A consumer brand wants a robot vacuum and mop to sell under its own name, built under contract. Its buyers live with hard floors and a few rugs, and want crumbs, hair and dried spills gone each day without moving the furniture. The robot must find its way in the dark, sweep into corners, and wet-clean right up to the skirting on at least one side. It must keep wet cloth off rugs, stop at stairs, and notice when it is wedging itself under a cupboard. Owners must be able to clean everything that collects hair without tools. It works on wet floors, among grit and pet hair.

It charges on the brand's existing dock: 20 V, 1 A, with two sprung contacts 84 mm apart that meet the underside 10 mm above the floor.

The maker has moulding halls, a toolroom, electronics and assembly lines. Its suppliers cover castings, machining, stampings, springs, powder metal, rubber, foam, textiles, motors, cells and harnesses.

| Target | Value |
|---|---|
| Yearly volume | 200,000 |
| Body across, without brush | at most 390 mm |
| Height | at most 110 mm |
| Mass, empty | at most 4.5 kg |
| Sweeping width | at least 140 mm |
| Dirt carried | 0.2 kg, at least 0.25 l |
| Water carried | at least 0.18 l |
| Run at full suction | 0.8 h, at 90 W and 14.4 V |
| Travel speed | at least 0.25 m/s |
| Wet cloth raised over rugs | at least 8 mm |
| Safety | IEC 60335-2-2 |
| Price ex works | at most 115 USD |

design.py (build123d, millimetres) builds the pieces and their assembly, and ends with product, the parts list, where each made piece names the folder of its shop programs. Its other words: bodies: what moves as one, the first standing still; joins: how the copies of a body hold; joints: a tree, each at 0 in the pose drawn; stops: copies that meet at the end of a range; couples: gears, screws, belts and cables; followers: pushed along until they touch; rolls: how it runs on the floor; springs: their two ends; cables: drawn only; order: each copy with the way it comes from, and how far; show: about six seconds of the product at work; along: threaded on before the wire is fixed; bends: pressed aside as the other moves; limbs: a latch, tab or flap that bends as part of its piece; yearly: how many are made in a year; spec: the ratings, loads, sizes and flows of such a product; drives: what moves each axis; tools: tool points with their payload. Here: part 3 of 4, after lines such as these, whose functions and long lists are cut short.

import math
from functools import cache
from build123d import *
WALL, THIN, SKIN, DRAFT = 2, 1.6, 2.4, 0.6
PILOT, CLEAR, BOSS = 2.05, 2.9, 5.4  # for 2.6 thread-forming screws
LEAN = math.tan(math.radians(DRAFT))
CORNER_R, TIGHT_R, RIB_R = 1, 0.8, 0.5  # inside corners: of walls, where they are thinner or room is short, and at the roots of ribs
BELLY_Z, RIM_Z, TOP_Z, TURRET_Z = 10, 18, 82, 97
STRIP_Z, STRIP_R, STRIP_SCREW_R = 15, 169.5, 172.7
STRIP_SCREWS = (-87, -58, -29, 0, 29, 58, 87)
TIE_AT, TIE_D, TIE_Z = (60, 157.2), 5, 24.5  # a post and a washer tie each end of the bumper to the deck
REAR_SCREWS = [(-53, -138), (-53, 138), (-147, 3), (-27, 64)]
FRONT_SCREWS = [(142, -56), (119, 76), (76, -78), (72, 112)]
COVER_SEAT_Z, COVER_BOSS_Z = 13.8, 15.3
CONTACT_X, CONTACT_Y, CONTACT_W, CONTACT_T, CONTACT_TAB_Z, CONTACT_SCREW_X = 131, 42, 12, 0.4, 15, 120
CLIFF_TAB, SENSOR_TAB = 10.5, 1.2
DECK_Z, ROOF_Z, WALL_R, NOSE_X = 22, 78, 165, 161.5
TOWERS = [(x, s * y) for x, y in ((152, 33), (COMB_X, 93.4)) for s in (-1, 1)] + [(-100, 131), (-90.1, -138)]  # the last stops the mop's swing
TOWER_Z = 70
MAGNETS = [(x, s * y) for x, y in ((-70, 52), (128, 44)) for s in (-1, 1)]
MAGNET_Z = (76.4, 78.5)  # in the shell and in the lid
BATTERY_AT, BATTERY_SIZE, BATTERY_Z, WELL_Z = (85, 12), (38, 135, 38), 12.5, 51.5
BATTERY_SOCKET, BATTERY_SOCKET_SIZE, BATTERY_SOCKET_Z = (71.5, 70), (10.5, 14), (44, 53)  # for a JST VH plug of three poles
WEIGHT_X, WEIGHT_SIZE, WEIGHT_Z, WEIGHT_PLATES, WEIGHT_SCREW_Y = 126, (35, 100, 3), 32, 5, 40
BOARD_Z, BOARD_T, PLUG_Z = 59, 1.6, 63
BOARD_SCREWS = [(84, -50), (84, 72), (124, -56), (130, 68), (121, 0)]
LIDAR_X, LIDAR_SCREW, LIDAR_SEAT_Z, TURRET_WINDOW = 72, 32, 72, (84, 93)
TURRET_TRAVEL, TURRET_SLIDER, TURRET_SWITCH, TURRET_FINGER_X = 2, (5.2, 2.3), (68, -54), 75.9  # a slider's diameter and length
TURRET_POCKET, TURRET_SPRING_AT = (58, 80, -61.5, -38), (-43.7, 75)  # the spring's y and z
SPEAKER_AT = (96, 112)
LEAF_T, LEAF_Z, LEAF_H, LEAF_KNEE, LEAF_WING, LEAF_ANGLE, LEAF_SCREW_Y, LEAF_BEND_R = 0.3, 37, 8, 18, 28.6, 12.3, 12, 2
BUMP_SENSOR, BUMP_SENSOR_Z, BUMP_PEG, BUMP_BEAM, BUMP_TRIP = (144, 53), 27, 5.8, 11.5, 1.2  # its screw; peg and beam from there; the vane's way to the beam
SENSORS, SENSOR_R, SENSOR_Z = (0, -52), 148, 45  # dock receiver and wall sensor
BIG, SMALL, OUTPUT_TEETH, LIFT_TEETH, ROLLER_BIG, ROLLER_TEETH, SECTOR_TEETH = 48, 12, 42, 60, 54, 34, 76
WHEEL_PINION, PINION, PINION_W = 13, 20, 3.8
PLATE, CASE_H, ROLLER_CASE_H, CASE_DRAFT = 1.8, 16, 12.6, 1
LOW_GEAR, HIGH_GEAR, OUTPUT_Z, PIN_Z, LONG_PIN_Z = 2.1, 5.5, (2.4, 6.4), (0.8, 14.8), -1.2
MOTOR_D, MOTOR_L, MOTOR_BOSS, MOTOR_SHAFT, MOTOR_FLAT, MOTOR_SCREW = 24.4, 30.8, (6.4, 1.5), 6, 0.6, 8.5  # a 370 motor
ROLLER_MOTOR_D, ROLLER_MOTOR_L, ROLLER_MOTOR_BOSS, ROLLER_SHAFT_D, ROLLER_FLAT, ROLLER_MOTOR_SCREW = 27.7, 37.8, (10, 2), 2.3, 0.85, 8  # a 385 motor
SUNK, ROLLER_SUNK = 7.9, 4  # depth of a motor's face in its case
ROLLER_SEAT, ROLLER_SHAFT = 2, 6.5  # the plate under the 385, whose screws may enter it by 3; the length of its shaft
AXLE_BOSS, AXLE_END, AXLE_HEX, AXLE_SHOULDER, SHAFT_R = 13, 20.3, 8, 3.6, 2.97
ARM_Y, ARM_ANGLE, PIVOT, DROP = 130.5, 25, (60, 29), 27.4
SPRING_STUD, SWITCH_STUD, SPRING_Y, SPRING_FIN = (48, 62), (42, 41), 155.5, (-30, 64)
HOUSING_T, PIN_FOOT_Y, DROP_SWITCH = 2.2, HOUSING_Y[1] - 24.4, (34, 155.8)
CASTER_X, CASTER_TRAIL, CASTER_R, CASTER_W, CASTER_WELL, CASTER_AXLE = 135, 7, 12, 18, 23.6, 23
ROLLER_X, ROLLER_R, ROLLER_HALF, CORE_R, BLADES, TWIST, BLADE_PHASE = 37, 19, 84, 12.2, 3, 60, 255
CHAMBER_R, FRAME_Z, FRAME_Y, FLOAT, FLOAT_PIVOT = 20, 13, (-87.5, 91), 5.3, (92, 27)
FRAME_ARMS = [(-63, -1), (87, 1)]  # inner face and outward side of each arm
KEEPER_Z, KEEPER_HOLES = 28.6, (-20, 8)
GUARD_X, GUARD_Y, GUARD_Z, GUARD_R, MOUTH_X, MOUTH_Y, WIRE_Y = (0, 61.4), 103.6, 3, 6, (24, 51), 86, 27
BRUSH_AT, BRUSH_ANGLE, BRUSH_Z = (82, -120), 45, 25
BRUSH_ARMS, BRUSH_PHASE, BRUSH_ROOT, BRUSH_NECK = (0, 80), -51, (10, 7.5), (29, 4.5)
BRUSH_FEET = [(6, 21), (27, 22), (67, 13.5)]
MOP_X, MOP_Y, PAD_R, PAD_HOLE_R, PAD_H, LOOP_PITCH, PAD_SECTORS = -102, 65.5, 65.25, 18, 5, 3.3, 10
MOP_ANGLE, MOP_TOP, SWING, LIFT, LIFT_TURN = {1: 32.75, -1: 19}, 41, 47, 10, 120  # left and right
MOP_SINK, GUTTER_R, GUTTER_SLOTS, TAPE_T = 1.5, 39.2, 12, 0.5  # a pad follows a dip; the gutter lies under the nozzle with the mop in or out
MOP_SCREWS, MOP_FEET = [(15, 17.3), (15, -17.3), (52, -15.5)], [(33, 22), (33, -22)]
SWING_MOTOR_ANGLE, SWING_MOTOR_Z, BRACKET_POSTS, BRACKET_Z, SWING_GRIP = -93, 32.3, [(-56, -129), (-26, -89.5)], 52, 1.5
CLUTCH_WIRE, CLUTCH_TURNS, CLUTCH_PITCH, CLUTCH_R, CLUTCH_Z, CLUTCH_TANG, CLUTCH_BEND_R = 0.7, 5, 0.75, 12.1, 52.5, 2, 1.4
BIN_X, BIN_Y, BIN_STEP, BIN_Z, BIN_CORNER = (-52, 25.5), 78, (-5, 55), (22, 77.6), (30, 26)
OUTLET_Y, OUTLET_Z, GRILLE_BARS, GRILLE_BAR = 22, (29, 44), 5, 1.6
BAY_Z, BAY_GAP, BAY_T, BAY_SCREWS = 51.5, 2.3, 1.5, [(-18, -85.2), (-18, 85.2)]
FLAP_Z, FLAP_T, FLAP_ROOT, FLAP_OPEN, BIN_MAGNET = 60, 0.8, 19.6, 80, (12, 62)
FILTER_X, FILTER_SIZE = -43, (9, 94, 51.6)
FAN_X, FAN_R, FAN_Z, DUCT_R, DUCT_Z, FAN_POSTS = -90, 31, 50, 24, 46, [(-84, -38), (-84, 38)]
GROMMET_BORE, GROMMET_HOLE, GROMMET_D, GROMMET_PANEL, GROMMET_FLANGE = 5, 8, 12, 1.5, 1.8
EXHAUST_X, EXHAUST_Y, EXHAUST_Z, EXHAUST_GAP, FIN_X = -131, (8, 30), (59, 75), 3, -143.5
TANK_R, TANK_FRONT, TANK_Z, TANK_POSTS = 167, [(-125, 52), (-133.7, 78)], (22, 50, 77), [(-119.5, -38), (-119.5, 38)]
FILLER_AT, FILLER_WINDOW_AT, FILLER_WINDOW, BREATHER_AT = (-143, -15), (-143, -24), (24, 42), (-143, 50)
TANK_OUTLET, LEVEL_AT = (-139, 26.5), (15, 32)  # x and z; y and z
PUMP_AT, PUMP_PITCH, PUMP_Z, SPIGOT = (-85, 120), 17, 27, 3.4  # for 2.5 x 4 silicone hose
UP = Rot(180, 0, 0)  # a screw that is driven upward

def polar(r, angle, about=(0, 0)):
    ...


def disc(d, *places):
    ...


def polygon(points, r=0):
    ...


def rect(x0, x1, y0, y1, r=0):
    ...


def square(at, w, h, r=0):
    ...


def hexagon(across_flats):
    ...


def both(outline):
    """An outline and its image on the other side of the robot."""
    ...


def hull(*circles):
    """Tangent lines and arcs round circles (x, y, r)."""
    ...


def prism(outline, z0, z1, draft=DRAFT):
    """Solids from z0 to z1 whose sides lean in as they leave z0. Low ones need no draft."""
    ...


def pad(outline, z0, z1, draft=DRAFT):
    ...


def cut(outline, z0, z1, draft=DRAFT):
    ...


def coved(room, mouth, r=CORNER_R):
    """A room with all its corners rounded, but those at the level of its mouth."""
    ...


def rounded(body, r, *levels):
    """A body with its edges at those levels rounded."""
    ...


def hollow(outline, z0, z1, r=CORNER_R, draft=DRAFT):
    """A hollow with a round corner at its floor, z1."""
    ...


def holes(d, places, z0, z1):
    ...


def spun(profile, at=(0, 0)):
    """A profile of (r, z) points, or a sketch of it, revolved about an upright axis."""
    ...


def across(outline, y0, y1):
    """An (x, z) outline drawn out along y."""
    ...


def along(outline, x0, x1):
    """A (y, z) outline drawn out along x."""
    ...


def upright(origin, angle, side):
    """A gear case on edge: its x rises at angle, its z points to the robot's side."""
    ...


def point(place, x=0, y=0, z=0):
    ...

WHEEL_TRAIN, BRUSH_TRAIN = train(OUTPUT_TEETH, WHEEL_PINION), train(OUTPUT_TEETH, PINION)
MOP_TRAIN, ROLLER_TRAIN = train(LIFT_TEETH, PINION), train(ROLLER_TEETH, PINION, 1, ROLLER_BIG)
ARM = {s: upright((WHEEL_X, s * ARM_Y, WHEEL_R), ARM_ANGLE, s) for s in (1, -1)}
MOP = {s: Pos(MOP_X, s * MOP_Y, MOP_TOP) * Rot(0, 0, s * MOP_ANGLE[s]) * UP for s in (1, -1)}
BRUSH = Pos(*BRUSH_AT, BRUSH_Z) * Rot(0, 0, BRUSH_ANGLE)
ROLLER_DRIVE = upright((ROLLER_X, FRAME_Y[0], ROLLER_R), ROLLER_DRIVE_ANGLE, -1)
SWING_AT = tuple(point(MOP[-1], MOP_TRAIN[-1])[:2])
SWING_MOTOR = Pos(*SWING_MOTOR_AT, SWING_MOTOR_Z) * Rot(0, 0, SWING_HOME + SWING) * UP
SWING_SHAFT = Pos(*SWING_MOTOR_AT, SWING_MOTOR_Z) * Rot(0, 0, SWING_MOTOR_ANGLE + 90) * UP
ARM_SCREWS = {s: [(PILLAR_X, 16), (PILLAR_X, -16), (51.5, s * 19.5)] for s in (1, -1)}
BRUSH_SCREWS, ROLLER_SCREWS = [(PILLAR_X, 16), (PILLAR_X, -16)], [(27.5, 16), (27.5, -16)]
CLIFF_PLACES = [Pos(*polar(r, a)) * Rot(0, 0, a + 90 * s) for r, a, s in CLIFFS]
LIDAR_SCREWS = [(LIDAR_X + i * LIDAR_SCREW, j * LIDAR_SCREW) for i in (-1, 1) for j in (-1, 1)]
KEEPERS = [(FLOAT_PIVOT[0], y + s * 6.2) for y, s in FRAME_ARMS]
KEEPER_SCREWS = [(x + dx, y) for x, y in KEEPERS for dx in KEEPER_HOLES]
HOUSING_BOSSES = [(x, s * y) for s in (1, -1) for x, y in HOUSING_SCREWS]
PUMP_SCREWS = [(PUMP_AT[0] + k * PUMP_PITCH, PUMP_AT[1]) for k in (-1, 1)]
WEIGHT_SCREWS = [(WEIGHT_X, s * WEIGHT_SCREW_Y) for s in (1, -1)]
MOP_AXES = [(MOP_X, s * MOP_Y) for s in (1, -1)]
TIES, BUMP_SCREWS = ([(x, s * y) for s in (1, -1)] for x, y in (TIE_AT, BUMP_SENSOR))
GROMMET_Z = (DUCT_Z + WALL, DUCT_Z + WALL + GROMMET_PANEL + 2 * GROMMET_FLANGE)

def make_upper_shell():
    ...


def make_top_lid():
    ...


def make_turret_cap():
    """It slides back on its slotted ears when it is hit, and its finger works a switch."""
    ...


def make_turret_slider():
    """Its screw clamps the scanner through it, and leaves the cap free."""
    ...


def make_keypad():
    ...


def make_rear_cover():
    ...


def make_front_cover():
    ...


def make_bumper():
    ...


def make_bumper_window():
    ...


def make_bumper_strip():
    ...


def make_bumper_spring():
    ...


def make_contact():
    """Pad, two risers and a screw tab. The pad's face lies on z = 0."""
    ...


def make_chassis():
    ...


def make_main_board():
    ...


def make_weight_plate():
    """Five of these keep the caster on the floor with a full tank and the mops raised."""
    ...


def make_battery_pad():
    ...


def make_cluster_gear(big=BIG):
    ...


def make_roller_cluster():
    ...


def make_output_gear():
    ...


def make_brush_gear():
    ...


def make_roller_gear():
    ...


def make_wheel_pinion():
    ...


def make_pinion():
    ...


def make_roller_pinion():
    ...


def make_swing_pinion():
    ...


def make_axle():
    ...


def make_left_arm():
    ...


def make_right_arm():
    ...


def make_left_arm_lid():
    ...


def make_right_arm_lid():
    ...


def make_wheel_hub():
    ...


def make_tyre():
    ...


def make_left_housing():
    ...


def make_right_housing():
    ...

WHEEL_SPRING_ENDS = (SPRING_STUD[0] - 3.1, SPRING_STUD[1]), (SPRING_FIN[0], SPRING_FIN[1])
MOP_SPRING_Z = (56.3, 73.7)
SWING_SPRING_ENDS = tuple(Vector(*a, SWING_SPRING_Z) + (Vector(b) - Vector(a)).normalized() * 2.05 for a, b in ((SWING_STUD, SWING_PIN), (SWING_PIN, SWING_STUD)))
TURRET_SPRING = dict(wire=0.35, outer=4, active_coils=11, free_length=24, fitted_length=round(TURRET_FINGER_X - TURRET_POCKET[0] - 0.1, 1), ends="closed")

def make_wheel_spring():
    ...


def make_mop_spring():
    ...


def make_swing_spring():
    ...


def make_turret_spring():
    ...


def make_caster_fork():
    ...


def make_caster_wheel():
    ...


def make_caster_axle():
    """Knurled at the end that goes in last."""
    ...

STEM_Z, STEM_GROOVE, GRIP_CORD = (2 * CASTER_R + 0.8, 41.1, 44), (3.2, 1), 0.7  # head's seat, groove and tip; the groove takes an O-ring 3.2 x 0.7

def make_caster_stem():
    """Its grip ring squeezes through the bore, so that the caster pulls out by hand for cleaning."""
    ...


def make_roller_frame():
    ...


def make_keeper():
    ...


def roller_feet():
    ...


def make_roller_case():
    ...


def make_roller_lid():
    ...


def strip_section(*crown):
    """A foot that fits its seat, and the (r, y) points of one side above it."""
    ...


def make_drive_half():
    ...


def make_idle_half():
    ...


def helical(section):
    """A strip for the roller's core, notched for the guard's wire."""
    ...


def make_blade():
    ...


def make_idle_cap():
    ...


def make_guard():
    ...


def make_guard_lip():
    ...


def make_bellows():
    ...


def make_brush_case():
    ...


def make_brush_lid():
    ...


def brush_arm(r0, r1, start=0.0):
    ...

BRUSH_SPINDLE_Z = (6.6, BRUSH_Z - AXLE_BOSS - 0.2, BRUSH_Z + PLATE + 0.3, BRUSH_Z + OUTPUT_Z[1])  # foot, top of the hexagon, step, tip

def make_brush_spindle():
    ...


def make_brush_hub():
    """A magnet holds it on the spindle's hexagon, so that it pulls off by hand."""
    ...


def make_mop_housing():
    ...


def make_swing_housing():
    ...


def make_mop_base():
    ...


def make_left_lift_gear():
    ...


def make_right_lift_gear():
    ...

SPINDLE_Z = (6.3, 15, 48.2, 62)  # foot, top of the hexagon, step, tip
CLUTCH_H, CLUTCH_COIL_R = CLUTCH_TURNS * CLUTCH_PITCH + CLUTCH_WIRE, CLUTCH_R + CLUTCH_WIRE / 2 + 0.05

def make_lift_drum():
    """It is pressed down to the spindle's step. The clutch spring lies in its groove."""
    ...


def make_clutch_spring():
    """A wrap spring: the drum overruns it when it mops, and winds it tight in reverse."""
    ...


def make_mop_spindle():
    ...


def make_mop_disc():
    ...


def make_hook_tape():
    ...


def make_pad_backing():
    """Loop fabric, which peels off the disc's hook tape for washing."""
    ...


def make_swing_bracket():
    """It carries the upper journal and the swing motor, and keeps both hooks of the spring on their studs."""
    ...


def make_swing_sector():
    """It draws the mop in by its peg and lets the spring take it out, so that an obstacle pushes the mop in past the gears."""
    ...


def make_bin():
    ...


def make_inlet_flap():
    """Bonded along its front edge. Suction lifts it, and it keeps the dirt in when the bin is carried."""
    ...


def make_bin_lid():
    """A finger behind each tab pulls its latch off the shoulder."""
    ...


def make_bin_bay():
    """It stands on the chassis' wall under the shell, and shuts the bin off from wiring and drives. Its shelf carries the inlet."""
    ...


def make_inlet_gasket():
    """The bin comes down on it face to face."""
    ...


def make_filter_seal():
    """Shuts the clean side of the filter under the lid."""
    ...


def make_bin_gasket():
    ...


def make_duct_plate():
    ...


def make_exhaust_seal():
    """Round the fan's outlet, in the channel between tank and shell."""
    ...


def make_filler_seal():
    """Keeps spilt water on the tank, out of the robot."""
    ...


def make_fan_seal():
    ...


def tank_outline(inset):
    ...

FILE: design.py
def make_tank_tub():
    (z0, z1, _), (x, z), y = TANK_Z, TANK_OUTLET, TANK_FRONT[1][1]
    with BuildPart() as tub:
        pad(tank_outline(0), z1, z0)
        for px, py in TANK_POSTS:
            pad(hull((px, py, 3.5), (px - 7, py, 4.5)), z1 - WALL, z1)
        holes(CLEAR, TANK_POSTS, z1 - WALL, z1)
        pad(tank_outline(0.8), z1, z1 + 1)  # tongue for the weld
        add(across(disc(SPIGOT, (x, z)), y - 1, y + 6))
        hollow(tank_outline(WALL), z1 + 1, z0 + WALL)
        add(across(disc(1.5, (x, z)), y - 3, y + 6), mode=Mode.SUBTRACT)
    return tub.part


def make_tank_cap():
    _, z0, z1 = TANK_Z
    floor = EXHAUST_Z[0] - EXHAUST_GAP
    saddle = lambda grow: rounded(prism(rect(-200, -100, EXHAUST_Y[0] - EXHAUST_GAP - grow, EXHAUST_Y[1] + EXHAUST_GAP + grow), z1 + 1, floor - grow), CORNER_R + grow, floor - grow)
    room = (prism(tank_outline(WALL), z0, z1 - WALL) - saddle(WALL)).solid()
    banks = rect(-200, -100, EXHAUST_Y[0] - EXHAUST_GAP - 1.3, EXHAUST_Y[1] + EXHAUST_GAP + 1.3)
    with BuildPart() as cap:
        pad(tank_outline(0), z0, z1)
        pad((tank_outline(0.6) - (tank_outline(1.9) - banks)) & (rect(-200, FIN_X + 1, -100, 100) + banks), z1, ROOF_Z - 0.15)  # with the shell, this rib shuts the exhaust's way
        add(saddle(0), mode=Mode.SUBTRACT)  # the exhaust passes over the saddle
        add(coved(room, z0), mode=Mode.SUBTRACT)
        cut(tank_outline(0.75), z0, z0 + 1)
        holes(16, [FILLER_AT], z1 - WALL, z1)
        holes(1.5, [BREATHER_AT], z1 - WALL, z1)
    return cap.part


def make_tank_plug():
    with BuildPart() as plug:
        add(spun([(0, -5), (7.4, -5), (8.35, -3.5), (8.35, 0), (10.5, 0), (10.5, 2), (6.4, 2), (6.1, -3.2), (0, -3.2)]))
        pad(hull((0, -11, 4), (0, -18, 3.5)), 0, 2)  # pull tab
    return plug.part



def screw(d, length, head, high, pointed=True):
    tip = (0.1 * d, 0.8 * d) if pointed else (0.38 * d, 0.12 * d)
    with BuildPart() as part:
        add(spun([(0, -length), (tip[0], -length), (d / 2, tip[1] - length), (d / 2, 0), (head / 2, 0), (head / 2, 0.55 * high), (head / 3, high), (0, high)]))
        cut(square((0, 0), 0.5 * head, 0.12 * head) + square((0, 0), 0.12 * head, 0.5 * head), high, 0.45 * high)
    return part.part


def make_motor_screw():
    with BuildPart() as part:
        add(spun([(0, -5), (1, -5), (1.25, -4.75), (1.25, -1.55), (2.8, 0), (0, 0)]))
        cut(hexagon(1.5), 0, -1.1)
    return part.part


def make_tapping_screw(length):
    return screw(2.6, length, 4.9, 2.16)


def ring(bore, outside, width):
    with BuildPart() as part:
        pad(disc(outside) - disc(bore) if bore else disc(outside), 0, width, 0)
    return part.part


def make_dowel(d, length):
    with BuildPart() as pin:
        add(spun([(0, 0), (0.4 * d, 0), (d / 2, 0.1 * d), (d / 2, length - 0.1 * d), (0.4 * d, length), (0, length)]))
    return pin.part


def make_bearing(bore, outside, width):
    """Inner and outer ring."""
    split = bore + 0.32 * (outside - bore)
    return ring(bore, split, width), ring(split + 0.06, outside, width)


def make_grip_ring():
    with BuildPart() as o_ring:
        Torus((STEM_GROOVE[0] + GRIP_CORD) / 2, GRIP_CORD / 2)
    return o_ring.part


def make_bush():
    with BuildPart() as bush:
        add(ring(6, 10, 6))
        chamfer(bush.edges().filter_by(GeomType.CIRCLE), 0.3)
    return bush.part


def make_grommet():
    with BuildPart() as grommet:
        for z in (0, GROMMET_FLANGE + GROMMET_PANEL):
            pad(disc(GROMMET_D), z, z + GROMMET_FLANGE)
        fillet(grommet.edges().filter_by(GeomType.CIRCLE), 0.7)
        pad(disc(GROMMET_HOLE), GROMMET_FLANGE, GROMMET_FLANGE + GROMMET_PANEL)
        holes(GROMMET_BORE, [(0, 0)], 0, 2 * GROMMET_FLANGE + GROMMET_PANEL)
    return grommet.part


def make_motor(encoder=False, d=MOTOR_D, length=MOTOR_L, boss=MOTOR_BOSS, shaft_d=2, screw_at=MOTOR_SCREW):
    r, boss_r, boss_h = d / 2, boss[0] / 2, boss[1]
    with BuildPart() as motor:
        add(spun([(0, boss_h), (boss_r, boss_h), (boss_r, 0), (r - 0.6, 0), (r, -0.6), (r, 2 - length), (r - 0.4, 2 - length), (r - 0.4, -length),
                  (boss_r, -length), (boss_r, -length - 1.5), (0, -length - 1.5)]))
        pad(both(square((0, 8.5), 2.2, 0.5)), -length, -length - 2.8)
        pad(disc(22), -length - 1, -length - 2)  # end board, which takes the lead
        if encoder:
            pad(disc(11), -length - 2, -length - 4.2)
        holes(shaft_d + 0.04, [(0, 0)], -20, boss_h)
        holes(2.5, [(0, screw_at), (0, -screw_at)], -4, 0)
    return motor.part


def make_motor_shaft(d=2, flat=MOTOR_FLAT, length=MOTOR_SHAFT):
    with BuildPart() as shaft:
        add(spun([(0, -19.9), (d / 2, -19.9), (d / 2, length - 0.2), (d / 2 - 0.2, length), (0, length)]))
        cut(rect(-2, 2, flat, 2), length - PINION_W, length, 0)
    return shaft.part

def make_roller_motor():
    return make_motor(False, ROLLER_MOTOR_D, ROLLER_MOTOR_L, ROLLER_MOTOR_BOSS, ROLLER_SHAFT_D, ROLLER_MOTOR_SCREW)


def make_swing_motor():
    with BuildPart() as motor:
        pad(square((0, 0), 12, 10), 0, -9, 0)
        pad(disc(12) & square((0, 0), 13, 10), -9, -24, 0)
        pad(square((0, 0), 12, 10), -25, -26)
        pad(disc(7.6), -24, -29, 0)
        pad(disc(4), 0, 0.8)
        holes(3.06, [(0, 0)], -5, 0.8)
        holes(1.6, [(-4.5, 0), (4.5, 0)], -2.2, 0)
    return motor.part


def make_swing_shaft():
    with BuildPart() as shaft:
        pad(disc(3), -4.9, 10, 0)
        cut(rect(-2, 2, 1, 2), 1, 10, 0)
    return shaft.part


def make_fan_housing():
    (y0, y1), (z0, z1), top, ear, mouth = EXHAUST_Y, EXHAUST_Z, ROOF_Z - 2, GROMMET_Z[0] + GROMMET_FLANGE, EXHAUST_X - FAN_X
    ears = [(x - FAN_X, y) for x, y in FAN_POSTS]
    with BuildPart() as fan:
        add(spun([(0, FAN_Z + 0.2), (FAN_R - 3, FAN_Z + 0.2), (FAN_R, FAN_Z + 3), (FAN_R, top - 3), (FAN_R - 3, top), (14, top), (14, top + 1.4), (0, top + 1.4)]))
        add(along(rect(y0, y1, z0, z1, 2), mouth, 0))
        for x, y in ears:
            pad(hull((x, y, 6.5), (0.82 * x, 0.82 * y, 7.5)), ear, ear + GROMMET_PANEL)
        holes(GROMMET_HOLE, ears, ear, ear + GROMMET_PANEL)
        holes(2 * FAN_R - 4, [(0, 0)], FAN_Z + 3, top - 3)
        pad(disc(26), top - 3, top - 11, 0)  # stator
        holes(30, [(0, 0)], FAN_Z, FAN_Z + 3)
        holes(3.06, [(0, 0)], top - 11, top - 2)
        add(along(rect(y0 + 1.5, y1 - 1.5, z0 + 1.5, z1 - 2.2, 1), mouth, -8), mode=Mode.SUBTRACT)
    return fan.part


def make_impeller():
    with BuildPart() as impeller:
        pad(disc(48), FAN_Z + 12, FAN_Z + 13.5)
        pad(disc(3), FAN_Z + 8, ROOF_Z - 4.1, 0)
        for k in range(9):
            pad(Rot(0, 0, 40 * k) * polygon([(11, 0), (18, 6), (19, 14), (17.8, 14), (16.8, 6.6), (10.2, 0.9)]), FAN_Z + 4, FAN_Z + 12, 0)
    return impeller.part


def make_scanner_base():
    z = LIDAR_SEAT_Z
    with BuildPart() as base:
        pad(square((0, 0), 78, 78, 7), z, z + WALL)
        pad(disc(66), z - 4, z + 7, 0)
        pad(disc(24, (-16, 12)), z - 4, z - 15, 0)  # belt motor
        holes(CLEAR, [(x - LIDAR_X, y) for x, y in LIDAR_SCREWS], z, z + WALL)
        holes(20.1, [(0, 0)], z, z + 7)
    return base.part


def make_scanner_head():
    z = LIDAR_SEAT_Z
    with BuildPart() as head:
        pad(disc(20), z + 0.05, z + 8, 0)
        pad(disc(60), z + 7.5, TURRET_Z - 3.5, 0)
        add(along(disc(7, (-11, 88.5)) + disc(5, (12, 88.5)), 24, 31), mode=Mode.SUBTRACT)
    return head.part


def make_pump():
    with BuildPart() as pump:
        pad(hull((-PUMP_PITCH, 0, 3.5), (0, 0, 11), (PUMP_PITCH, 0, 3.5)), 0, WALL)
        pad(disc(20), WALL, 24, 0)
        pad(disc(26), 24, 38, 0)
        add([along(disc(SPIGOT, (-6, 31)), -18, -8), across(disc(SPIGOT, (3, 28), (3, 34)), -18, -10)])
        holes(CLEAR, [(-PUMP_PITCH, 0), (PUMP_PITCH, 0)], 0, WALL)
    return pump.part


def make_battery():
    w, length, h = BATTERY_SIZE
    with BuildPart() as pack:
        add(across(rect(-w / 2, w / 2, 0, h, 6), -length / 2, length / 2))
        at, (low, high) = tuple(a - b for a, b in zip(BATTERY_SOCKET, BATTERY_AT)), (z - BATTERY_Z for z in BATTERY_SOCKET_Z)
        pad(square(at, *BATTERY_SOCKET_SIZE, 0.5), low, high, 0)
        cut(square(at, 8.5, 12), high, high - 5, 0)
    return pack.part


def make_filter():
    t, w, h = FILTER_SIZE
    with BuildPart() as element:
        add(along(rect(-w / 2, w / 2, 0, h) - rect(3 - w / 2, w / 2 - 3, 3, h - 3), 0, t))
        pleats = [(1 + (t - 3) * (k % 2), 2 - w / 2 + k * (w - 4) / 30) for k in range(31)]
        pad(polygon(pleats + [(x + 1, y) for x, y in pleats[::-1]]), 2, h - 2, 0)
    return element.part


def make_cliff_sensor():
    under = DECK_Z - WALL
    with BuildPart() as sensor:
        pad(square((0, 0), 11.6, 8, 2.5), under, 13, 0)
        pad(hull((0, 0, 3), (CLIFF_TAB, 0, 3)), under - SENSOR_TAB, under)
        holes(CLEAR, [(CLIFF_TAB, 0)], under - SENSOR_TAB, under)
        holes(3, [(-2.6, 0), (2.6, 0)], 13, 13.6)
    return sensor.part


def make_bump_sensor():
    with BuildPart() as sensor:
        pad(rect(4, BUMP_BEAM + 2.5, -6, 6, 0.5) - rect(BUMP_BEAM - 3.6, 20, -2.2, 2.2), 0, 5, 0)
        pad(hull((0, 0, 3), (4, 0, 4)), 0, SENSOR_TAB)
        holes(CLEAR, [(0, 0)], 0, SENSOR_TAB)
        holes(2, [(BUMP_PEG, 0)], 0, 2.5)
    return sensor.part


def make_flat_sensor():
    """A small board with its chip, potted."""
    with BuildPart() as sensor:
        pad(square((0, 0), 10, 14, 0.5), 0, 3, 0)
    return sensor.part


def make_front_sensor():
    with BuildPart() as sensor:
        pad(rect(5, 14.5, -10, 10, 1.5), 0, 12, 0)
        pad(hull((0, 0, 3), (7, 0, 5)), 0, SENSOR_TAB)
        holes(CLEAR, [(0, 0)], 0, SENSOR_TAB)
        add(along(disc(5, (-5, 6), (5, 6)), 13.5, 15), mode=Mode.SUBTRACT)
    return sensor.part


SPEAKER_D = 28  # outside diameter
SPEAKER_H = 5  # depth over all
SPEAKER_RIM = 2  # width of the gasket on the rim
SPEAKER_RIM_H = 0.6  # gasket thickness
SPEAKER_TRAY = 2.6  # basket depth, gasket's face to floor
SPEAKER_FLOOR = 22  # diameter of the basket's floor
SPEAKER_CUP = 13.5  # magnet cup diameter
SPEAKER_VENT = 2.2  # vents in the floor


def make_speaker_basket():
    a, b, g = SPEAKER_D / 2 - SPEAKER_RIM - 0.8, SPEAKER_FLOOR / 2, -SPEAKER_RIM_H
    with BuildPart() as basket:
        with BuildSketch(Plane.XZ):  # 0.5 mm sheet, pressed to a tray with a flat rim
            with BuildLine():
                Polyline((0, -SPEAKER_TRAY), (b, -SPEAKER_TRAY), (a, g), (SPEAKER_D / 2, g), (SPEAKER_D / 2, g - 0.5), (a + 0.5, g - 0.5), (b + 0.4, -SPEAKER_TRAY - 0.5), (0, -SPEAKER_TRAY - 0.5), close=True)
            make_face()
        revolve(axis=Axis.Z)
        with PolarLocations((SPEAKER_CUP + SPEAKER_FLOOR) / 4, 6):
            Cylinder(SPEAKER_VENT / 2, 100, mode=Mode.SUBTRACT)
        with Locations((0, 0, -SPEAKER_H)):
            Cylinder(SPEAKER_CUP / 2, SPEAKER_H - SPEAKER_TRAY, align=(Align.CENTER, Align.CENTER, Align.MIN))  # the magnet in its cup
        fillet(basket.edges().group_by(Axis.Z)[0], 0.5)
    return basket.part


def make_speaker_cone():
    a, g, c = SPEAKER_D / 2 - SPEAKER_RIM, -SPEAKER_RIM_H, SPEAKER_CUP * 0.36
    roll, low = 0.07 * SPEAKER_D, -SPEAKER_TRAY + 0.6
    with BuildPart() as cone:
        with BuildSketch(Plane.XZ):  # rim, roll, cone and dome: one curve drawn twice, 0.25 mm apart
            with BuildLine():
                for up in (0, 0.25):
                    Line((a - 0.02, g + up), (a - 0.8, g + up))
                    ThreePointArc((a - 0.8, g + up), (a - 0.8 - roll / 2, g + up + 0.1 * roll), (a - 0.8 - roll, g + up))
                    Line((a - 0.8 - roll, g + up), (c, low + up))
                    ThreePointArc((c, low + up), (c / 2, low + up + 0.19 * c), (0, low + up + 0.25 * c))
                Line((a - 0.02, g), (a - 0.02, g + 0.25))
                Line((0, low + 0.25 * c), (0, low + 0.25 * c + 0.25))
            make_face()
        revolve(axis=Axis.Z)
    return cone.part


def make_speaker_gasket():
    with BuildPart() as gasket:
        Cylinder(SPEAKER_D / 2, SPEAKER_RIM_H, align=(Align.CENTER, Align.CENTER, Align.MAX))
        Cylinder(SPEAKER_D / 2 - SPEAKER_RIM, SPEAKER_RIM_H, align=(Align.CENTER, Align.CENTER, Align.MAX), mode=Mode.SUBTRACT)
    return gasket.part


def make_speaker_terminals():
    wide = (SPEAKER_FLOOR - SPEAKER_CUP) / 2 - 0.6
    with BuildPart() as terminals:
        with Locations((0, -(SPEAKER_FLOOR + SPEAKER_CUP) / 4, -SPEAKER_TRAY - 0.5)):
            Box(SPEAKER_CUP * 0.38, wide, 0.6, align=(Align.CENTER, Align.CENTER, Align.MAX))
        with Locations((-SPEAKER_CUP * 0.1, -(SPEAKER_FLOOR + SPEAKER_CUP) / 4, -SPEAKER_TRAY - 1.1), (SPEAKER_CUP * 0.1, -(SPEAKER_FLOOR + SPEAKER_CUP) / 4, -SPEAKER_TRAY - 1.1)):
            Cylinder(min(wide, SPEAKER_CUP * 0.2) * 0.4, 0.2, align=(Align.CENTER, Align.CENTER, Align.MAX))  # solder
    return terminals.part


SWITCH_HX = -5.4  # lever's hinge along x
SWITCH_HY = 5.3  # lever's hinge above the mounting holes
SWITCH_REACH = 10.8  # lever's length from its hinge
SWITCH_LIFT = 12.5  # lever's slope at rest
SWITCH_WIDE = 3.2  # lever width
SWITCH_ROLLER = 0  # roller diameter, 0 for a plain lever
SWITCH_RISE = 0  # roller's axis above the lever
SWITCH_L = 12.8  # case length
SWITCH_H = 6.5  # case height
SWITCH_T = 5.8  # case thickness
SWITCH_BELOW = 1.5  # mounting holes above the case's foot
SWITCH_PITCH = 6.5  # between the mounting holes
SWITCH_HOLE = 2  # mounting hole
SWITCH_PX = -1.5  # plunger from the middle, along x
SWITCH_PD = 1.6  # plunger diameter
SWITCH_TX = [-5.08, 0, 5.08]  # terminals along x
SWITCH_TERM_W = 1.2  # terminal width
SWITCH_TERM_L = 3.5  # terminal length
SWITCH_TERM_T = 0.5  # terminal thickness
SWITCH_EYE = 0  # hole in the terminal, 0 for none


def make_switch_case():
    top = SWITCH_H - SWITCH_BELOW
    with BuildPart() as case:
        with Locations((0, top - SWITCH_H / 2, SWITCH_T / 2)):
            Box(SWITCH_L, SWITCH_H, SWITCH_T)
        chamfer(case.edges().filter_by(Axis.Z), 0.4)
        with Locations((-SWITCH_PITCH / 2, 0, SWITCH_T / 2), (SWITCH_PITCH / 2, 0, SWITCH_T / 2)):
            Cylinder(SWITCH_HOLE / 2, SWITCH_T, mode=Mode.SUBTRACT)
        with Locations((SWITCH_PX, top - 1.4, SWITCH_T / 2)):
            Box(SWITCH_PD + 0.9, 2.8, SWITCH_PD + 0.1, mode=Mode.SUBTRACT)  # the plunger's guide
        with Locations((SWITCH_HX, SWITCH_HY, SWITCH_T / 2)):
            Cylinder(0.65, SWITCH_WIDE + 0.2, mode=Mode.SUBTRACT)  # groove for the lever's hinge
        with BuildSketch(Plane.XY.offset(SWITCH_T - 1.2)):
            with Locations((0, top - SWITCH_H / 2)):
                Rectangle(SWITCH_L, SWITCH_H)
                Rectangle(SWITCH_L - 0.4, SWITCH_H - 0.4, mode=Mode.SUBTRACT)
        extrude(amount=0.15, mode=Mode.SUBTRACT)  # joint of case and cover
    return case.part


def make_switch_lever():
    under = (SWITCH_PX - SWITCH_HX) * math.tan(math.radians(SWITCH_LIFT)) + SWITCH_HY  # the lever's height over the plunger
    foot = SWITCH_H - SWITCH_BELOW - 1
    with BuildPart() as lever:
        with Locations(Location((SWITCH_HX, SWITCH_HY, SWITCH_T / 2), (0, 0, SWITCH_LIFT))):
            Cylinder(0.6, SWITCH_WIDE)  # rolled end, the hinge
            with Locations((SWITCH_REACH / 2, 0, 0)):
                Box(SWITCH_REACH, 0.3, SWITCH_WIDE)
            if SWITCH_ROLLER:
                with Locations((SWITCH_REACH, SWITCH_RISE / 2 + 0.3, SWITCH_WIDE / 2 - 0.15), (SWITCH_REACH, SWITCH_RISE / 2 + 0.3, 0.15 - SWITCH_WIDE / 2)):
                    Box(2, SWITCH_RISE + 0.9, 0.3)  # ears
                with Locations((SWITCH_REACH, SWITCH_RISE, 0)):
                    Cylinder(SWITCH_ROLLER / 2, SWITCH_WIDE - 0.6)
                    Cylinder(0.6, SWITCH_WIDE + 0.4)
        with Locations(Location((SWITCH_PX, (under - 0.1 + foot) / 2, SWITCH_T / 2), (90, 0, 0))):
            Cylinder(SWITCH_PD / 2, under - 0.1 - foot)  # the plunger, which follows the lever
    return lever.part


def make_switch_terminals():
    with BuildPart() as tabs:
        with Locations(*[(x, -SWITCH_BELOW - SWITCH_TERM_L / 2, SWITCH_T / 2) for x in SWITCH_TX]):
            Box(SWITCH_TERM_T, SWITCH_TERM_L, SWITCH_TERM_W)
        if SWITCH_EYE:
            with Locations(*[Location((x, -SWITCH_BELOW - SWITCH_TERM_L + 2.2, SWITCH_T / 2), (0, 90, 0)) for x in SWITCH_TX]):
                Cylinder(SWITCH_EYE / 2, 2, mode=Mode.SUBTRACT)
    return tabs.part


def make_bristles():
    return helical(strip_section((11.9,), (12.8, 2), (ROLLER_R - 0.4, 1.8)))


def make_tuft():
    (r, z), slope = BRUSH_NECK, Vector(BRUSH_NECK[0] - BRUSH_ROOT[0], 0, BRUSH_NECK[1] - BRUSH_ROOT[1])
    stations = [((r + 3, 0, z - 0.9), (1, -0.03, -0.35), 0.9, 0.9), ((37, -0.5, 1.8), (1, -0.15, -0.25), 0.9, 0.8), ((43, -2.2, 1), (1, -0.35, 0), 1, 0.8), ((50, -6, 1), (1, -0.7, 0), 1.4, 0.8), ((58, -15, 1.2), (1, -1.5, 0), 2.2, 1)]
    planes = [Plane((r, 0, z), x_dir=(0, 1, 0), z_dir=slope)] + [Plane(at, x_dir=Vector(0, 0, 1).cross(Vector(way)), z_dir=way) for at, way, _, _ in stations]
    with BuildPart() as tuft:
        for plane, (a, b) in zip(planes, [(0.9, 0.9)] + [s[2:] for s in stations]):
            with BuildSketch(plane):
                Ellipse(a, b)
        loft()
        add(brush_arm(0.9, 0.9, 0.65))
    return tuft.part


def make_pile():
    """Knitted cloth with rings of loops, pressed flat but for the fringe."""
    face, sector = 0.8, 360 / PAD_SECTORS
    loop = spun([(0, 0), (1.52, face), (0, face)])
    fringe = prism(polygon([polar(1.3, 72 * k) for k in range(5)]), 2.4, -1.5, 8) & prism(disc(5), 0.1, 2.4, 0)
    radii = [PAD_R - 1.5 - k * LOOP_PITCH for k in range(int((PAD_R - PAD_HOLE_R) / LOOP_PITCH))]
    edge = radii[0] - LOOP_PITCH / 2
    with BuildPart() as share:
        with BuildSketch(Plane.XZ):
            add(polygon([(PAD_R, PAD_H - TAPE_T - 1), (PAD_R, 2.4), (edge, 2.4), (edge, face), (PAD_HOLE_R + 0.7, face), (PAD_HOLE_R, 2), (PAD_HOLE_R, PAD_H - TAPE_T - 1)]))
        revolve(axis=Axis.Z, revolution_arc=sector)
        counts = [round(math.radians(sector) * r / LOOP_PITCH) for r in radii]
        add([Rot(0, 0, sector * (k + 0.5) / count) * Pos(r, 0, 0) * Rot(0, 0, 37 * k) * (loop if r < edge else fringe) for r, count in zip(radii, counts) for k in range(count)], clean=False)
    with BuildPart() as pile:
        add([Rot(0, 0, sector * k) * share.part for k in range(PAD_SECTORS)], clean=False)
    return pile.part


# Places of the small parts

SIDES = {1: "left", -1: "right"}
CASES = [(ARM[1], WHEEL_TRAIN), (ARM[-1], WHEEL_TRAIN), (MOP[1], MOP_TRAIN), (MOP[-1], MOP_TRAIN), (BRUSH, BRUSH_TRAIN), (ROLLER_DRIVE, ROLLER_TRAIN)]
MOTORS = [*(case * Pos(places[-1], 0, SUNK) for case, places in CASES[:4]), BRUSH * Pos(BRUSH_TRAIN[-1], 0, CASE_H) * UP, ROLLER_DRIVE * Pos(ROLLER_TRAIN[-1], 0, ROLLER_SUNK)]
CLUSTERS = [case * Pos(x, 0, z) * Rot(0, 0, 180 / SMALL) for case, places in CASES for x, z in zip(places[:-1], (LOW_GEAR, HIGH_GEAR))]
AXLES = [ARM[1], ARM[-1], BRUSH]
PINION_SEAT, HALF_TOOTH = Pos(0, 0, MOTOR_SHAFT - PINION_W), Rot(0, 0, 180 / PINION)
LIFT_GEARS = [Pos(MOP_X, s * MOP_Y) * Rot(0, 0, s * MOP_ANGLE[s]) for s in SIDES]
SPINDLES = [place * Rot(0, 0, s * (180 - LIFT_TURN) / 2) for place, s in zip(LIFT_GEARS, SIDES)]
BRUSH_HUB = Pos(*BRUSH_AT) * Rot(0, 0, BRUSH_PHASE)
SWITCHES = [*(Pos(DROP_SWITCH[0], s * DROP_SWITCH[1] + SWITCH_T / 2, DECK_Z + SWITCH_BELOW) * Rot(90, 0, 0) for s in SIDES),
            Pos(*TURRET_SWITCH, LIDAR_SEAT_Z + SWITCH_T) * Rot(0, 0, -90) * Rot(0, 180, 0)]
TANG_ANGLE = math.degrees(math.atan2(CLUTCH_BEND_R, CLUTCH_COIL_R + CLUTCH_BEND_R + CLUTCH_TANG / 2 + 0.5))
CLUTCHES = [LIFT_GEARS[0] * Pos(0, 0, CLUTCH_Z + CLUTCH_H) * UP * Rot(0, 0, TANG_ANGLE), LIFT_GEARS[1] * Pos(0, 0, CLUTCH_Z) * Rot(0, 0, TANG_ANGLE)]  # the left one lies upside down
TURRET_SPRING_ENDS = [[x, *TURRET_SPRING_AT] for x in (TURRET_FINGER_X - TURRET_SPRING["fitted_length"], TURRET_FINGER_X)]
SPEAKER = Pos(*SPEAKER_AT, DECK_Z + 1) * UP
SENSOR_PLACES = [Rot(0, 0, a) * Pos(SENSOR_R, 0, SENSOR_Z) for a in SENSORS]
ROWS = [(BLADE_PHASE + 360 * k / BLADES, s) for s in SIDES for k in range(BLADES)]
LEAF = Pos(NOSE_X - 0.3, 0, LEAF_Z)
STUD_TIPS = [Pos(SPRING_STUD[0], s * (SPRING_Y + 1.5), SPRING_STUD[1]) * Rot(-90 * s, 0, 0) for s in SIDES]  # a washer keeps each wheel spring on
TO_LEFT, TO_FRONT = Rot(-90, 0, 0), Rot(0, 90, 0)


def facing_front(x, y, z):
    return Location(Plane((x, y, z), x_dir=(0, 1, 0), z_dir=(1, 0, 0)))


def on_roller(angle, side):
    return upright((ROLLER_X, 0, ROLLER_R), angle, side)


def spring_end(side, end):
    x, z = WHEEL_SPRING_ENDS[end]
    return Vector(x, side * SPRING_Y, z)


if __name__ == "__main__":
    screw_6, screw_8, screw_12, screw_16 = (make_tapping_screw(length) for length in (6.5, 8, 12, 16))
    screw_22, motor_screw, small_screw = screw(2.2, 6.5, 4.2, 1.83), make_motor_screw(), screw(1.6, 3, 3.2, 1.3, False)
    motor, wheel_motor, shaft = make_motor(), make_motor(True), make_motor_shaft()
    cluster, output_gear, axle, gear_pin, long_pin, bush = make_cluster_gear(), make_output_gear(), make_axle(), make_dowel(2, 14), make_dowel(2, 16), make_bush()
    wheel_pinion, motor_pinion, hub, tyre, wheel_spring = make_wheel_pinion(), make_pinion(), make_wheel_hub(), make_tyre(), make_wheel_spring()
    pivot_pin, frame_pin, keeper, contact, tuft = make_dowel(4, 24), make_dowel(3, 10), make_keeper(), make_contact(), make_tuft()
    mop_base, drum, spindle, mop_spring, mop_disc = make_mop_base(), make_lift_drum(), make_mop_spindle(), make_mop_spring(), make_mop_disc()
    tape, backing, pile, clutch, washer = make_hook_tape(), make_pad_backing(), make_pile(), make_clutch_spring(), ring(8.4, 16, 1.6)
    slider, grommet, fan_washer, tie_washer = make_turret_slider(), make_grommet(), ring(3.2, 9, 0.8), ring(3.2, 7, 0.5)
    mop_bearing, drive_bearing, idle_bearing = make_bearing(10, 19, 5), make_bearing(10, 15, 4), make_bearing(4, 9, 4)
    blade, bristles = make_blade(), make_bristles()
    switch_case, switch_lever, switch_terminals = make_switch_case(), make_switch_lever(), make_switch_terminals()
    cliff_sensor, front_sensor, bump_sensor, flat_sensor = make_cliff_sensor(), make_front_sensor(), make_bump_sensor(), make_flat_sensor()
    weight_plate, weight_screw, stud_washer = make_weight_plate(), screw(3.5, 22, 6.6, 2.9), ring(2.7, 6, 0.5)
    thin_magnet, mop_magnet = ring(0, 6, 2), ring(0, 6, 3)
    idle_end = Pos(ROLLER_X, ROLLER_HALF + 1.2, ROLLER_R) * TO_LEFT
    assembly = Compound(children=[
        Pos() * make_chassis(),  # Chassis-1
        Pos() * make_upper_shell(),  # Upper shell-1
        Pos() * make_top_lid(),  # Top lid-1
        Pos() * make_front_cover(),  # Front cover-1
        Pos() * make_rear_cover(),  # Rear cover-1
        Pos() * make_keypad(),  # Keypad-1
        Pos(LIDAR_X, 0) * make_turret_cap(),  # Turret cap-1
        *[Pos(*at, LIDAR_SEAT_Z + WALL) * slider for at in LIDAR_SCREWS],  # Turret slider
        facing_front(*TURRET_SPRING_ENDS[0]) * make_turret_spring(),  # Turret spring-1
        Pos(LIDAR_X, 0) * make_scanner_base(),  # Scanner base-1
        Pos(LIDAR_X, 0) * make_scanner_head(),  # Scanner head-1
        *[Pos(*at, z) * thin_magnet for z in MAGNET_Z for at in MAGNETS],  # Lid magnet
        Pos() * make_bumper(),  # Bumper-1
        Pos() * make_bumper_window(),  # Bumper window-1
        Pos() * make_bumper_strip(),  # Bumper strip-1
        LEAF * make_bumper_spring(),  # Bumper spring-1
        ARM[1] * make_left_arm(),  # Left arm-1
        ARM[-1] * make_right_arm(),  # Right arm-1
        ARM[1] * make_left_arm_lid(),  # Left arm lid-1
        ARM[-1] * make_right_arm_lid(),  # Right arm lid-1
        Pos() * make_left_housing(),  # Left housing-1
        Pos() * make_right_housing(),  # Right housing-1
        *[ARM[s] * hub for s in SIDES],  # Wheel hub
        *[ARM[s] * tyre for s in SIDES],  # Tyre
        *[Pos(PIVOT[0], s * PIN_FOOT_Y, PIVOT[1]) * Rot(-90 * s, 0, 0) * pivot_pin for s in SIDES],  # Pivot pin
        *[Location(Plane(spring_end(s, 0), z_dir=spring_end(s, 1) - spring_end(s, 0))) * wheel_spring for s in SIDES],  # Wheel spring
        *[place * wheel_motor for place in MOTORS[:2]],  # Wheel motor
        *[place * shaft for place in MOTORS[:2]],  # Wheel rotor
        *[place * motor for place in MOTORS[2:4]],  # Mop motor
        *[place * HALF_TOOTH * shaft for place in MOTORS[2:4]],  # Mop rotor
        MOTORS[4] * motor,  # Brush motor-1
        MOTORS[4] * HALF_TOOTH * shaft,  # Brush rotor-1
        MOTORS[5] * make_roller_motor(),  # Roller motor-1
        MOTORS[5] * HALF_TOOTH * make_motor_shaft(ROLLER_SHAFT_D, ROLLER_FLAT, ROLLER_SHAFT),  # Roller rotor-1
        *[place * PINION_SEAT * wheel_pinion for place in MOTORS[:2]],  # Wheel pinion
        *[place * PINION_SEAT * HALF_TOOTH * motor_pinion for place in MOTORS[2:5]],  # Pinion
        MOTORS[5] * Pos(0, 0, ROLLER_SHAFT - PINION_W) * HALF_TOOTH * make_roller_pinion(),  # Roller pinion-1
        *[place * cluster for place in CLUSTERS[:-1]],  # Cluster gear
        CLUSTERS[-1] * make_roller_cluster(),  # Roller cluster-1
        *[case * Pos(places[0], 0, LONG_PIN_Z) * long_pin for case, places in CASES[:5]],  # Long gear pin
        *[case * Pos(places[1], 0, PIN_Z[0]) * gear_pin for case, places in CASES[:5]],  # Gear pin
        ROLLER_DRIVE * Pos(ROLLER_TRAIN[0], 0) * make_dowel(2, 12),  # Short gear pin-1
        *[place * output_gear for place in AXLES[:2]],  # Output gear
        *[place * axle for place in AXLES[:2]],  # Axle
        *[place * Pos(0, 0, z) * bush for place in AXLES for z in (PLATE - 6, -AXLE_BOSS)],  # Bush
        Pos(CASTER_X, 0) * make_caster_fork(),  # Caster fork-1
        Pos(CASTER_X, 0) * make_caster_stem(),  # Caster stem-1
        Pos(CASTER_X, 0, STEM_Z[1] + STEM_GROOVE[1] / 2) * make_grip_ring(),  # Grip ring-1
        Pos(CASTER_X - CASTER_TRAIL, 0, CASTER_R) * TO_LEFT * make_caster_wheel(),  # Caster wheel-1
        Pos(CASTER_X - CASTER_TRAIL, -CASTER_AXLE / 2, CASTER_R) * TO_LEFT * make_caster_axle(),  # Caster axle-1
        Pos() * make_roller_frame(),  # Roller frame-1
        *[Pos(FLOAT_PIVOT[0], y - 2 * s, FLOAT_PIVOT[1]) * Rot(-90 * s, 0, 0) * frame_pin for y, s in FRAME_ARMS],  # Frame pin
        *[Pos(*at, KEEPER_Z + 1) * Rot(90 - 90 * s, 0, 0) * keeper for at, (_, s) in zip(KEEPERS, FRAME_ARMS)],  # Keeper
        ROLLER_DRIVE * make_roller_case(),  # Roller case-1
        ROLLER_DRIVE * make_roller_lid(),  # Roller lid-1
        ROLLER_DRIVE * make_roller_gear(),  # Roller gear-1
        ROLLER_DRIVE * Pos(0, 0, PLATE - 4) * drive_bearing[0],  # Drive bearing inner-1
        ROLLER_DRIVE * Pos(0, 0, PLATE - 4) * drive_bearing[1],  # Drive bearing outer-1
        on_roller(BLADE_PHASE, -1) * make_drive_half(),  # Drive half-1
        on_roller(BLADE_PHASE, 1) * make_idle_half(),  # Idle half-1
        *[on_roller(a, s) * blade for a, s in ROWS],  # Blade
        *[on_roller(a + 180 / BLADES, s) * bristles for a, s in ROWS],  # Bristles
        idle_end * make_idle_cap(),  # Idle cap-1
        idle_end * idle_bearing[0],  # Idle bearing inner-1
        idle_end * idle_bearing[1],  # Idle bearing outer-1
        Pos() * make_guard(),  # Guard-1
        Pos(MOUTH_X[0] - 1.6, 0, GUARD_Z - 1) * make_guard_lip(),  # Guard lip-1
        Pos() * make_bellows(),  # Bellows-1
        BRUSH * make_brush_case(),  # Brush case-1
        BRUSH * make_brush_lid(),  # Brush lid-1
        BRUSH * make_brush_gear(),  # Brush gear-1
        BRUSH_HUB * make_brush_spindle(),  # Brush spindle-1
        BRUSH_HUB * Pos(0, 0, BRUSH_SPINDLE_Z[0] - 2) * thin_magnet,  # Brush magnet-1
        BRUSH_HUB * make_brush_hub(),  # Brush hub-1
        *[BRUSH_HUB * Rot(0, 0, a) * tuft for a in BRUSH_ARMS],  # Tuft
        MOP[1] * make_mop_housing(),  # Mop housing-1
        MOP[-1] * make_swing_housing(),  # Swing housing-1
        *[MOP[s] * mop_base for s in SIDES],  # Mop base
        LIFT_GEARS[0] * make_left_lift_gear(),  # Left lift gear-1
        LIFT_GEARS[1] * make_right_lift_gear(),  # Right lift gear-1
        *[MOP[s] * Pos(0, 0, 10.5) * mop_bearing[0] for s in SIDES],  # Mop bearing inner
        *[MOP[s] * Pos(0, 0, 10.5) * mop_bearing[1] for s in SIDES],  # Mop bearing outer
        *[place * drum for place in SPINDLES],  # Lift drum
        *[place * spindle for place in SPINDLES],  # Mop spindle
        *[Pos(*at, MOP_SPRING_Z[0]) * mop_spring for at in MOP_AXES],  # Mop spring
        *[Pos(*at, MOP_SPRING_Z[1]) * washer for at in MOP_AXES],  # Spring washer
        *[place * clutch for place in CLUTCHES],  # Clutch spring
        *[place * mop_disc for place in SPINDLES],  # Mop disc
        *[place * Pos(0, 0, SPINDLE_Z[0] - 3) * mop_magnet for place in SPINDLES],  # Mop magnet
        *[place * Pos(0, 0, PAD_H - TAPE_T) * tape for place in SPINDLES],  # Hook tape
        *[place * Pos(0, 0, PAD_H - TAPE_T - 1) * backing for place in SPINDLES],  # Pad backing
        *[place * pile for place in SPINDLES],  # Pad pile
        Pos() * make_swing_bracket(),  # Swing bracket-1
        SWING_MOTOR * make_swing_motor(),  # Swing motor-1
        SWING_SHAFT * HALF_TOOTH * make_swing_shaft(),  # Swing shaft-1
        SWING_SHAFT * HALF_TOOTH * Pos(0, 0, 10 - PINION_W) * make_swing_pinion(),  # Swing pinion-1
        Pos(*SWING_AT, DECK_Z + 0.05) * Rot(0, 0, SWING_MOTOR_ANGLE) * make_swing_sector(),  # Swing sector-1
        Location(Plane(SWING_SPRING_ENDS[0], z_dir=SWING_SPRING_ENDS[1] - SWING_SPRING_ENDS[0])) * make_swing_spring(),  # Swing spring-1
        Pos() * make_bin_bay(),  # Bin bay-1
        Pos(0, 0, BAY_Z + BAY_T) * make_inlet_gasket(),  # Inlet gasket-1
        Pos(*BIN_MAGNET, BAY_Z) * UP * flat_sensor,  # Bin sensor-1
        Pos(*BIN_MAGNET, BIN_STEP[1] + WALL) * thin_magnet,  # Bin magnet-1
        Pos(0, 0, FLAP_Z) * make_inlet_flap(),  # Inlet flap-1
        Pos() * make_bin(),  # Bin-1
        Pos() * make_bin_lid(),  # Bin lid-1
        Pos(0, 0, BIN_Z[1] - 3) * make_filter_seal(),  # Filter seal-1
        Pos(FILTER_X, 0, BIN_Z[0] + WALL) * make_filter(),  # Filter-1
        facing_front(BIN_X[0] - 2.6, 0, sum(OUTLET_Z) / 2) * make_bin_gasket(),  # Bin gasket-1
        Pos() * make_duct_plate(),  # Duct plate-1
        Pos(FAN_X, 0, DUCT_Z + WALL) * make_fan_seal(),  # Fan seal-1
        Pos(FAN_X, 0) * make_fan_housing(),  # Fan housing-1
        Pos(FAN_X, 0) * make_impeller(),  # Impeller-1
        *[Pos(*at, GROMMET_Z[0]) * grommet for at in FAN_POSTS],  # Fan grommet
        facing_front(EXHAUST_X, sum(EXHAUST_Y) / 2, sum(EXHAUST_Z) / 2) * make_exhaust_seal(),  # Exhaust seal-1
        Pos() * make_tank_tub(),  # Tank tub-1
        Pos() * make_tank_cap(),  # Tank cap-1

        Pos(*FILLER_AT, TANK_Z[2]) * make_tank_plug(),  # Tank plug-1
        Pos(*FILLER_WINDOW_AT, TANK_Z[2]) * make_filler_seal(),  # Filler seal-1
        Pos(*BREATHER_AT, TANK_Z[2]) * ring(0, 8, 0.3),  # Breather patch-1
        facing_front(TANK_FRONT[0][0] - (TANK_Z[1] - LEVEL_AT[1]) * LEAN, *LEVEL_AT) * Rot(DRAFT, 0, 0) * flat_sensor,  # Level sensor-1
        Pos(*PUMP_AT, PUMP_Z) * make_pump(),  # Pump-1
        Pos(*BATTERY_AT, BATTERY_Z) * make_battery(),  # Battery-1
        Pos(*BATTERY_AT, WELL_Z - 1.5) * make_battery_pad(),  # Battery pad-1
        *[Pos(WEIGHT_X, 0, WEIGHT_Z + k * WEIGHT_SIZE[2]) * weight_plate for k in range(WEIGHT_PLATES)],  # Weight plate
        Pos(0, 0, BOARD_Z) * make_main_board(),  # Main board-1
        SPEAKER * make_speaker_basket(),  # Speaker basket-1
        SPEAKER * make_speaker_cone(),  # Speaker cone-1
        SPEAKER * make_speaker_gasket(),  # Speaker gasket-1
        SPEAKER * make_speaker_terminals(),  # Speaker terminals-1
        *[Pos(CONTACT_X, s * CONTACT_Y, BELLY_Z) * contact for s in SIDES],  # Contact
        *[place * cliff_sensor for place in CLIFF_PLACES],  # Cliff sensor
        SENSOR_PLACES[0] * front_sensor,  # Dock receiver-1
        SENSOR_PLACES[1] * front_sensor,  # Wall sensor-1
        *[Pos(*at, BUMP_SENSOR_Z) * bump_sensor for at in BUMP_SCREWS],  # Bump sensor
        *[place * switch_case for place in SWITCHES],  # Switch case
        *[place * switch_lever for place in SWITCHES],  # Switch lever
        *[place * switch_terminals for place in SWITCHES],  # Switch terminals
        *[Pos(*at, COVER_SEAT_Z) * UP * screw_8 for at in REAR_SCREWS + FRONT_SCREWS],  # Cover screw
        *[Pos(*at, TOWER_Z - WALL) * UP * screw_8 for at in TOWERS],  # Shell screw
        *[Pos(*polar(STRIP_SCREW_R, a), STRIP_Z + 1.8) * UP * screw_22 for a in STRIP_SCREWS],  # Strip screw
        *[Pos(*at, DECK_Z + WALL) * screw_8 for at in HOUSING_BOSSES],  # Housing screw
        *[ARM[s] * Pos(*at, CASE_H) * screw_8 for s in SIDES for at in ARM_SCREWS[s]],  # Arm screw
        *[MOP[s] * Pos(*at, CASE_H) * screw_8 for s in SIDES for at in MOP_SCREWS],  # Mop screw
        *[BRUSH * Pos(*at, CASE_H) * screw_8 for at in BRUSH_SCREWS],  # Brush screw
        *[ROLLER_DRIVE * Pos(*at, z) * screw_8 for places, z in ((ROLLER_SCREWS, ROLLER_CASE_H), (roller_feet(), PLATE)) for at in places],  # Roller screw
        *[place * Pos(0, k * at, seat) * motor_screw for place, (at, seat) in zip(MOTORS, [(MOTOR_SCREW, PLATE)] * 5 + [(ROLLER_MOTOR_SCREW, ROLLER_SEAT)]) for k in (-1, 1)],  # Motor screw
        *[SWING_MOTOR * Pos(k * 4.5, 0, SWING_GRIP) * small_screw for k in (-1, 1)],  # Swing motor screw
        *[Pos(*point(case, *at)[:2], BRUSH_Z + PLATE) * screw_22 for case, feet in ((BRUSH, BRUSH_FEET), (MOP[1], MOP_FEET)) for at in feet],  # Foot screw
        *[Pos(*at, WEIGHT_Z + WEIGHT_PLATES * WEIGHT_SIZE[2]) * weight_screw for at in WEIGHT_SCREWS],  # Weight screw
        *[place * stud_washer for place in STUD_TIPS],  # Stud washer
        *[place * Pos(0, 0, 0.5) * screw_22 for place in STUD_TIPS],  # Stud screw
        *[Pos(*at, BRACKET_Z + WALL) * screw_8 for at in BRACKET_POSTS],  # Bracket screw
        *[Pos(*at, BAY_Z + BAY_T) * screw_8 for at in BAY_SCREWS],  # Bay screw
        *[Pos(*at, KEEPER_Z + 2) * screw_8 for at in KEEPER_SCREWS],  # Keeper screw
        *[Pos(*at, PUMP_Z + WALL) * screw_8 for at in PUMP_SCREWS],  # Pump screw
        *[Pos(*at, TANK_Z[1]) * screw_8 for at in TANK_POSTS],  # Tank screw
        *[Pos(*at, GROMMET_Z[1]) * fan_washer for at in FAN_POSTS],  # Fan washer
        *[Pos(*at, GROMMET_Z[1] + 0.8) * screw_16 for at in FAN_POSTS],  # Fan screw
        *[Pos(*at, TIE_Z) * tie_washer for at in TIES],  # Tie washer
        *[Pos(*at, TIE_Z + 0.5) * screw_22 for at in TIES],  # Tie screw
        *[Pos(*at, BUMP_SENSOR_Z + SENSOR_TAB) * screw_6 for at in BUMP_SCREWS],  # Bump screw
        *[Pos(*at, BOARD_Z + BOARD_T) * screw_22 for at in BOARD_SCREWS],  # Board screw
        *[Pos(*at, LIDAR_SEAT_Z + WALL + TURRET_SLIDER[1] + 1) * screw_12 for at in LIDAR_SCREWS],  # Scanner screw
        *[place * Pos(CLIFF_TAB, 0, DECK_Z - WALL - SENSOR_TAB) * UP * screw_6 for place in CLIFF_PLACES],  # Cliff screw
        *[place * Pos(0, 0, SENSOR_TAB) * screw_6 for place in SENSOR_PLACES],  # Sensor screw
        *[Pos(CONTACT_SCREW_X, s * CONTACT_Y, CONTACT_TAB_Z) * UP * screw_6 for s in SIDES],  # Contact screw
        *[LEAF * Pos(LEAF_T, s * LEAF_SCREW_Y) * TO_FRONT * screw_6 for s in SIDES],  # Leaf screw
    ])


# The product

WHITE, GREY, BLACK, CREAM = "#dfe2e8 plastic", "#b8bbc2 plastic", "#221e26 plastic", "#efe9d8 plastic"
LOUDSPEAKER, MICROSWITCH = "small loudspeaker 28 x 5, 8 ohm, 0.5 W", "subminiature microswitch with lever, 13 x 6, 3 A, PCB"
X, Y, Z, BACK, RIGHT, DOWN = [1, 0, 0], [0, 1, 0], [0, 0, 1], [-1, 0, 0], [0, -1, 0], [0, 0, -1]


def copies(name, first, last=None):
    return [f"{name}-{k}" for k in range(first, (last or first) + 1)]


def one(*names):
    return [f"{name}-1" for name in names]


def made(material, finish, *names, **more):
    return {name: {"folder": name.lower().replace(" ", "_"), "material": material, "finish": finish, **more} for name in names}


def bought(what, *names, **more):
    return {name: {"bought": what, **more} for name in names}


def tapped(d, pitch, depth, *places):
    return [{"male": False, "d": d, "pitch": pitch, "from": [x, y, 0], "to": [x, y, -depth]} for x, y in places]


def motor_unit(name, what, grams, screw_at=MOTOR_SCREW):
    threads = tapped(2.5, 0.45, 4, (0, screw_at), (0, -screw_at))
    return bought(what, f"{name} motor", material="steel", finish="zinc steel", grams=grams, threads=threads) | bought(what, f"{name} rotor", material="steel", finish="steel", grams=0.6)


def put(names, way=None, travel=30, **more):
    return {"put": [names] if isinstance(names, str) else names, **({"from": way, "travel": travel} if way else {}), **more}


def group(name, *steps):
    return {"group": name, "steps": list(steps)}


def hinge(name, on, at, axis, **more):
    return {"name": name, "type": "hinge", "on": on, "moves": name, "at": list(at), "axis": axis, **more}


def slide(name, on, at, axis, travel, **more):
    return {"name": name, "type": "slide", "on": on, "moves": name, "at": list(at), "axis": axis, "range": [0, travel], **more}


def back(way):
    return [-v for v in way]


pieces = (
